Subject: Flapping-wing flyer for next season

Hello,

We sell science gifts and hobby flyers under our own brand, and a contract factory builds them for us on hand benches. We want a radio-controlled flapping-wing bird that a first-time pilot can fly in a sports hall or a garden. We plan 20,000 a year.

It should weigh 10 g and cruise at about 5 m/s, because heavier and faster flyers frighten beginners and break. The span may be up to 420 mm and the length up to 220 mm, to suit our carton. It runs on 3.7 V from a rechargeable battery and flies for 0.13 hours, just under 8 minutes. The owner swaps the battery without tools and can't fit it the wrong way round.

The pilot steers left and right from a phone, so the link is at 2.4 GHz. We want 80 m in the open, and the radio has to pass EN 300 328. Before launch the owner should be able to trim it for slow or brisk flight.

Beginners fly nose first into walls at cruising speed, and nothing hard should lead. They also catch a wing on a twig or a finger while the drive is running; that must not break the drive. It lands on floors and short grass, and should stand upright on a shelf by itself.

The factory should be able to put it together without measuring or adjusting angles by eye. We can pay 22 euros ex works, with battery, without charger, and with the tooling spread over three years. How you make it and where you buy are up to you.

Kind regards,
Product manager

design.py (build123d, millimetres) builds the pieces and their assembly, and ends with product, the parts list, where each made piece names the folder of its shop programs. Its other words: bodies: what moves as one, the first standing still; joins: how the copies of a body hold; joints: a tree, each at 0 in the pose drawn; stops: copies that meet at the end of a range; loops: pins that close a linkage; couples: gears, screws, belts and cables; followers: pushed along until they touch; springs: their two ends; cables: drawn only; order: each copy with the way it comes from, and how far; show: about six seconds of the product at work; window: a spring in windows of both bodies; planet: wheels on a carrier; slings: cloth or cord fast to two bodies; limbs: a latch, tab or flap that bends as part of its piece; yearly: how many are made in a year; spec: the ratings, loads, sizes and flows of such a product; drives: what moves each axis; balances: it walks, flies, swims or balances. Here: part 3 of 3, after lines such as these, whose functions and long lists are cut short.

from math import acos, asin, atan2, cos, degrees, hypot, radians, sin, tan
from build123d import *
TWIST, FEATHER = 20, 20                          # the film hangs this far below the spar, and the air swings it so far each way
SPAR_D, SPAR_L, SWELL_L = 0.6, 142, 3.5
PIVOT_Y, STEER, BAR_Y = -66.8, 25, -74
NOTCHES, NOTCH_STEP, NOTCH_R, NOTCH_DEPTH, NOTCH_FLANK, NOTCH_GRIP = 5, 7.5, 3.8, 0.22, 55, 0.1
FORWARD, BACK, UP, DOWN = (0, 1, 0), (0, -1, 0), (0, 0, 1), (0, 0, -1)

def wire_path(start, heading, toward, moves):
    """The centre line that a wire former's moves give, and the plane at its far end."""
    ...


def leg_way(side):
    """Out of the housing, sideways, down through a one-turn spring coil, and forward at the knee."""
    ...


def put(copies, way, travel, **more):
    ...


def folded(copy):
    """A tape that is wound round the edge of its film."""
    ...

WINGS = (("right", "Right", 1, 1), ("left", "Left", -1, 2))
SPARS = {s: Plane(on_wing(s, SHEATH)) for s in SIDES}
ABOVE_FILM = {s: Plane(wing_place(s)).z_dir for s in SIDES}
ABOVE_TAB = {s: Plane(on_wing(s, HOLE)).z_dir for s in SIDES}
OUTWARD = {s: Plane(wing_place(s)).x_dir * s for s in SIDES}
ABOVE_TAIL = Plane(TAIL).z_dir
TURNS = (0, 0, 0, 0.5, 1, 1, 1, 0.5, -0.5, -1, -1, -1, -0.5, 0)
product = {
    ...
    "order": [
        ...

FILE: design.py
        put("Dowel-1", FORWARD, 4), put("Link-1", FORWARD, 6), put("Right lever-1", FORWARD, 7), put("Left lever-1", FORWARD, 7), put("Front plate-1", FORWARD, 3),
        put(["Hinge pin-1", "Hinge pin-2"], FORWARD, 9),
        put(["Right leg-1", "Left leg-1"], BACK, 4), *[put(f"Foot-{n}", wire_path(*leg_way(s))[1].z_dir, 5) for side, Side, s, n in WINGS],
        put(["Head wire-1", "Head wire-2"], BACK, 8.5), put("Head-1", FORWARD, 5),
        {"group": "electronics", "steps": [{"put": ["Board-1"]}, put("Cell socket-1", DOWN, 4), put("Antenna-1", UP, 2)]},
        put("Cradle-1", BACK, 14),
        put("@electronics", DOWN, 4),                               # the drive motor's leads are soldered on first
        {"group": "steering motor", "steps": [{"put": ["Steering motor-1", "Steering rotor-1"]}]},
        {"group": "steering unit", "steps": [
            {"put": ["Steering base-1"]}, put("@steering motor", UP, 11), put(["Dowel-2", "Pivot pin-1"], UP, 5), put("Centring spring-1", UP, 8), put("Steering lever-1", UP, 8),
            put("Steering pinion-1", UP, 3), put("Steering wheel-1", UP, 5), put("Bridge-1", UP, 6)]},
        put("@steering unit", BACK, 9),
        put("Keel hull-1", DOWN, 12),                               # the steering motor's leads are threaded through it and soldered on first
        *[step for side, Side, s, n in WINGS for step in (
            {"group": f"{side} spar", "steps": [{"put": [f"Spar-{n}"]}, put(f"Sheath-{n}", -SPARS[s].z_dir, 11), put(f"Spar collar-{n}", -SPARS[s].z_dir, 3)]},
            {"group": f"{side} wing", "steps": [
                {"put": [f"Sleeve-{n}"]}, put(f"Sleeve bush-{n}", SPARS[s].z_dir, 6), put(f"@{side} spar", -SPARS[s].z_dir, SPAR_L + 6),
                put(f"{Side} gooseneck-1", -SPARS[s].z_dir, 6), put(f"{Side} film-1", -ABOVE_FILM[s], 5), folded(f"Spar tape-{n}")]},
            put(f"@{side} wing", OUTWARD[s], 6), put(f"Corner tab-{n}", ABOVE_TAB[s], 4))],        # the tab is buttoned over the ball from above
        {"group": "fin", "steps": [{"put": ["Fin wire-1"]}, put("Fin-1", (1, 0, 0), 3), put("Fin tape-1", (-1, 0, 0), 3)]},
        put("@fin", UP, 3),
        {"group": "tail", "steps": [{"put": ["Tail hub-1"]}, put(["Side rod-1", "Side rod-2", "Middle rod-1"], ABOVE_TAIL, 3), put("Tail film-1", ABOVE_TAIL, 3),
                                    put("Middle tape-1", -ABOVE_TAIL, 3), folded("Side tape-1"), folded("Side tape-2")]},
        put("@tail", (0, -0.7, 0.7), 8),                            # its cheeks spread over the axle
        {"group": "battery", "steps": [{"put": ["Belly-1"]}, put("Cell-1", UP, 10), put("Cell plug-1", BACK, 4)]},
        put("@battery", DOWN, 12),
    ],
    "show": [
        {"move": {"tail": -NOTCH_STEP}, "seconds": 0.5},
        *[{"move": {"crank": 90 + 180 * k, "steering": STEER * turn, **dict.fromkeys(("right spar", "left spar"), FEATHER * (-0.6, 0.25)[k % 2])}, "seconds": 0.35, "steady": True}
          for k, turn in enumerate(TURNS)],
        {"move": {"crank": 180 * len(TURNS), "right spar": 0, "left spar": 0}, "seconds": 0.25},
        {"move": {"tail": 0}, "seconds": 0.4},
    ],
    # The wings swing the crank's torque up to 15 mN m in each beat; 27 stands for a wing that is caught while the rotor runs on.
    "spec": {"grams": 10, "volts": 3.7, "run_hours": 0.13, "size": [None, 190, None], "loads": [{"joint": "crank", "newton_metres": 0.027}]},
}
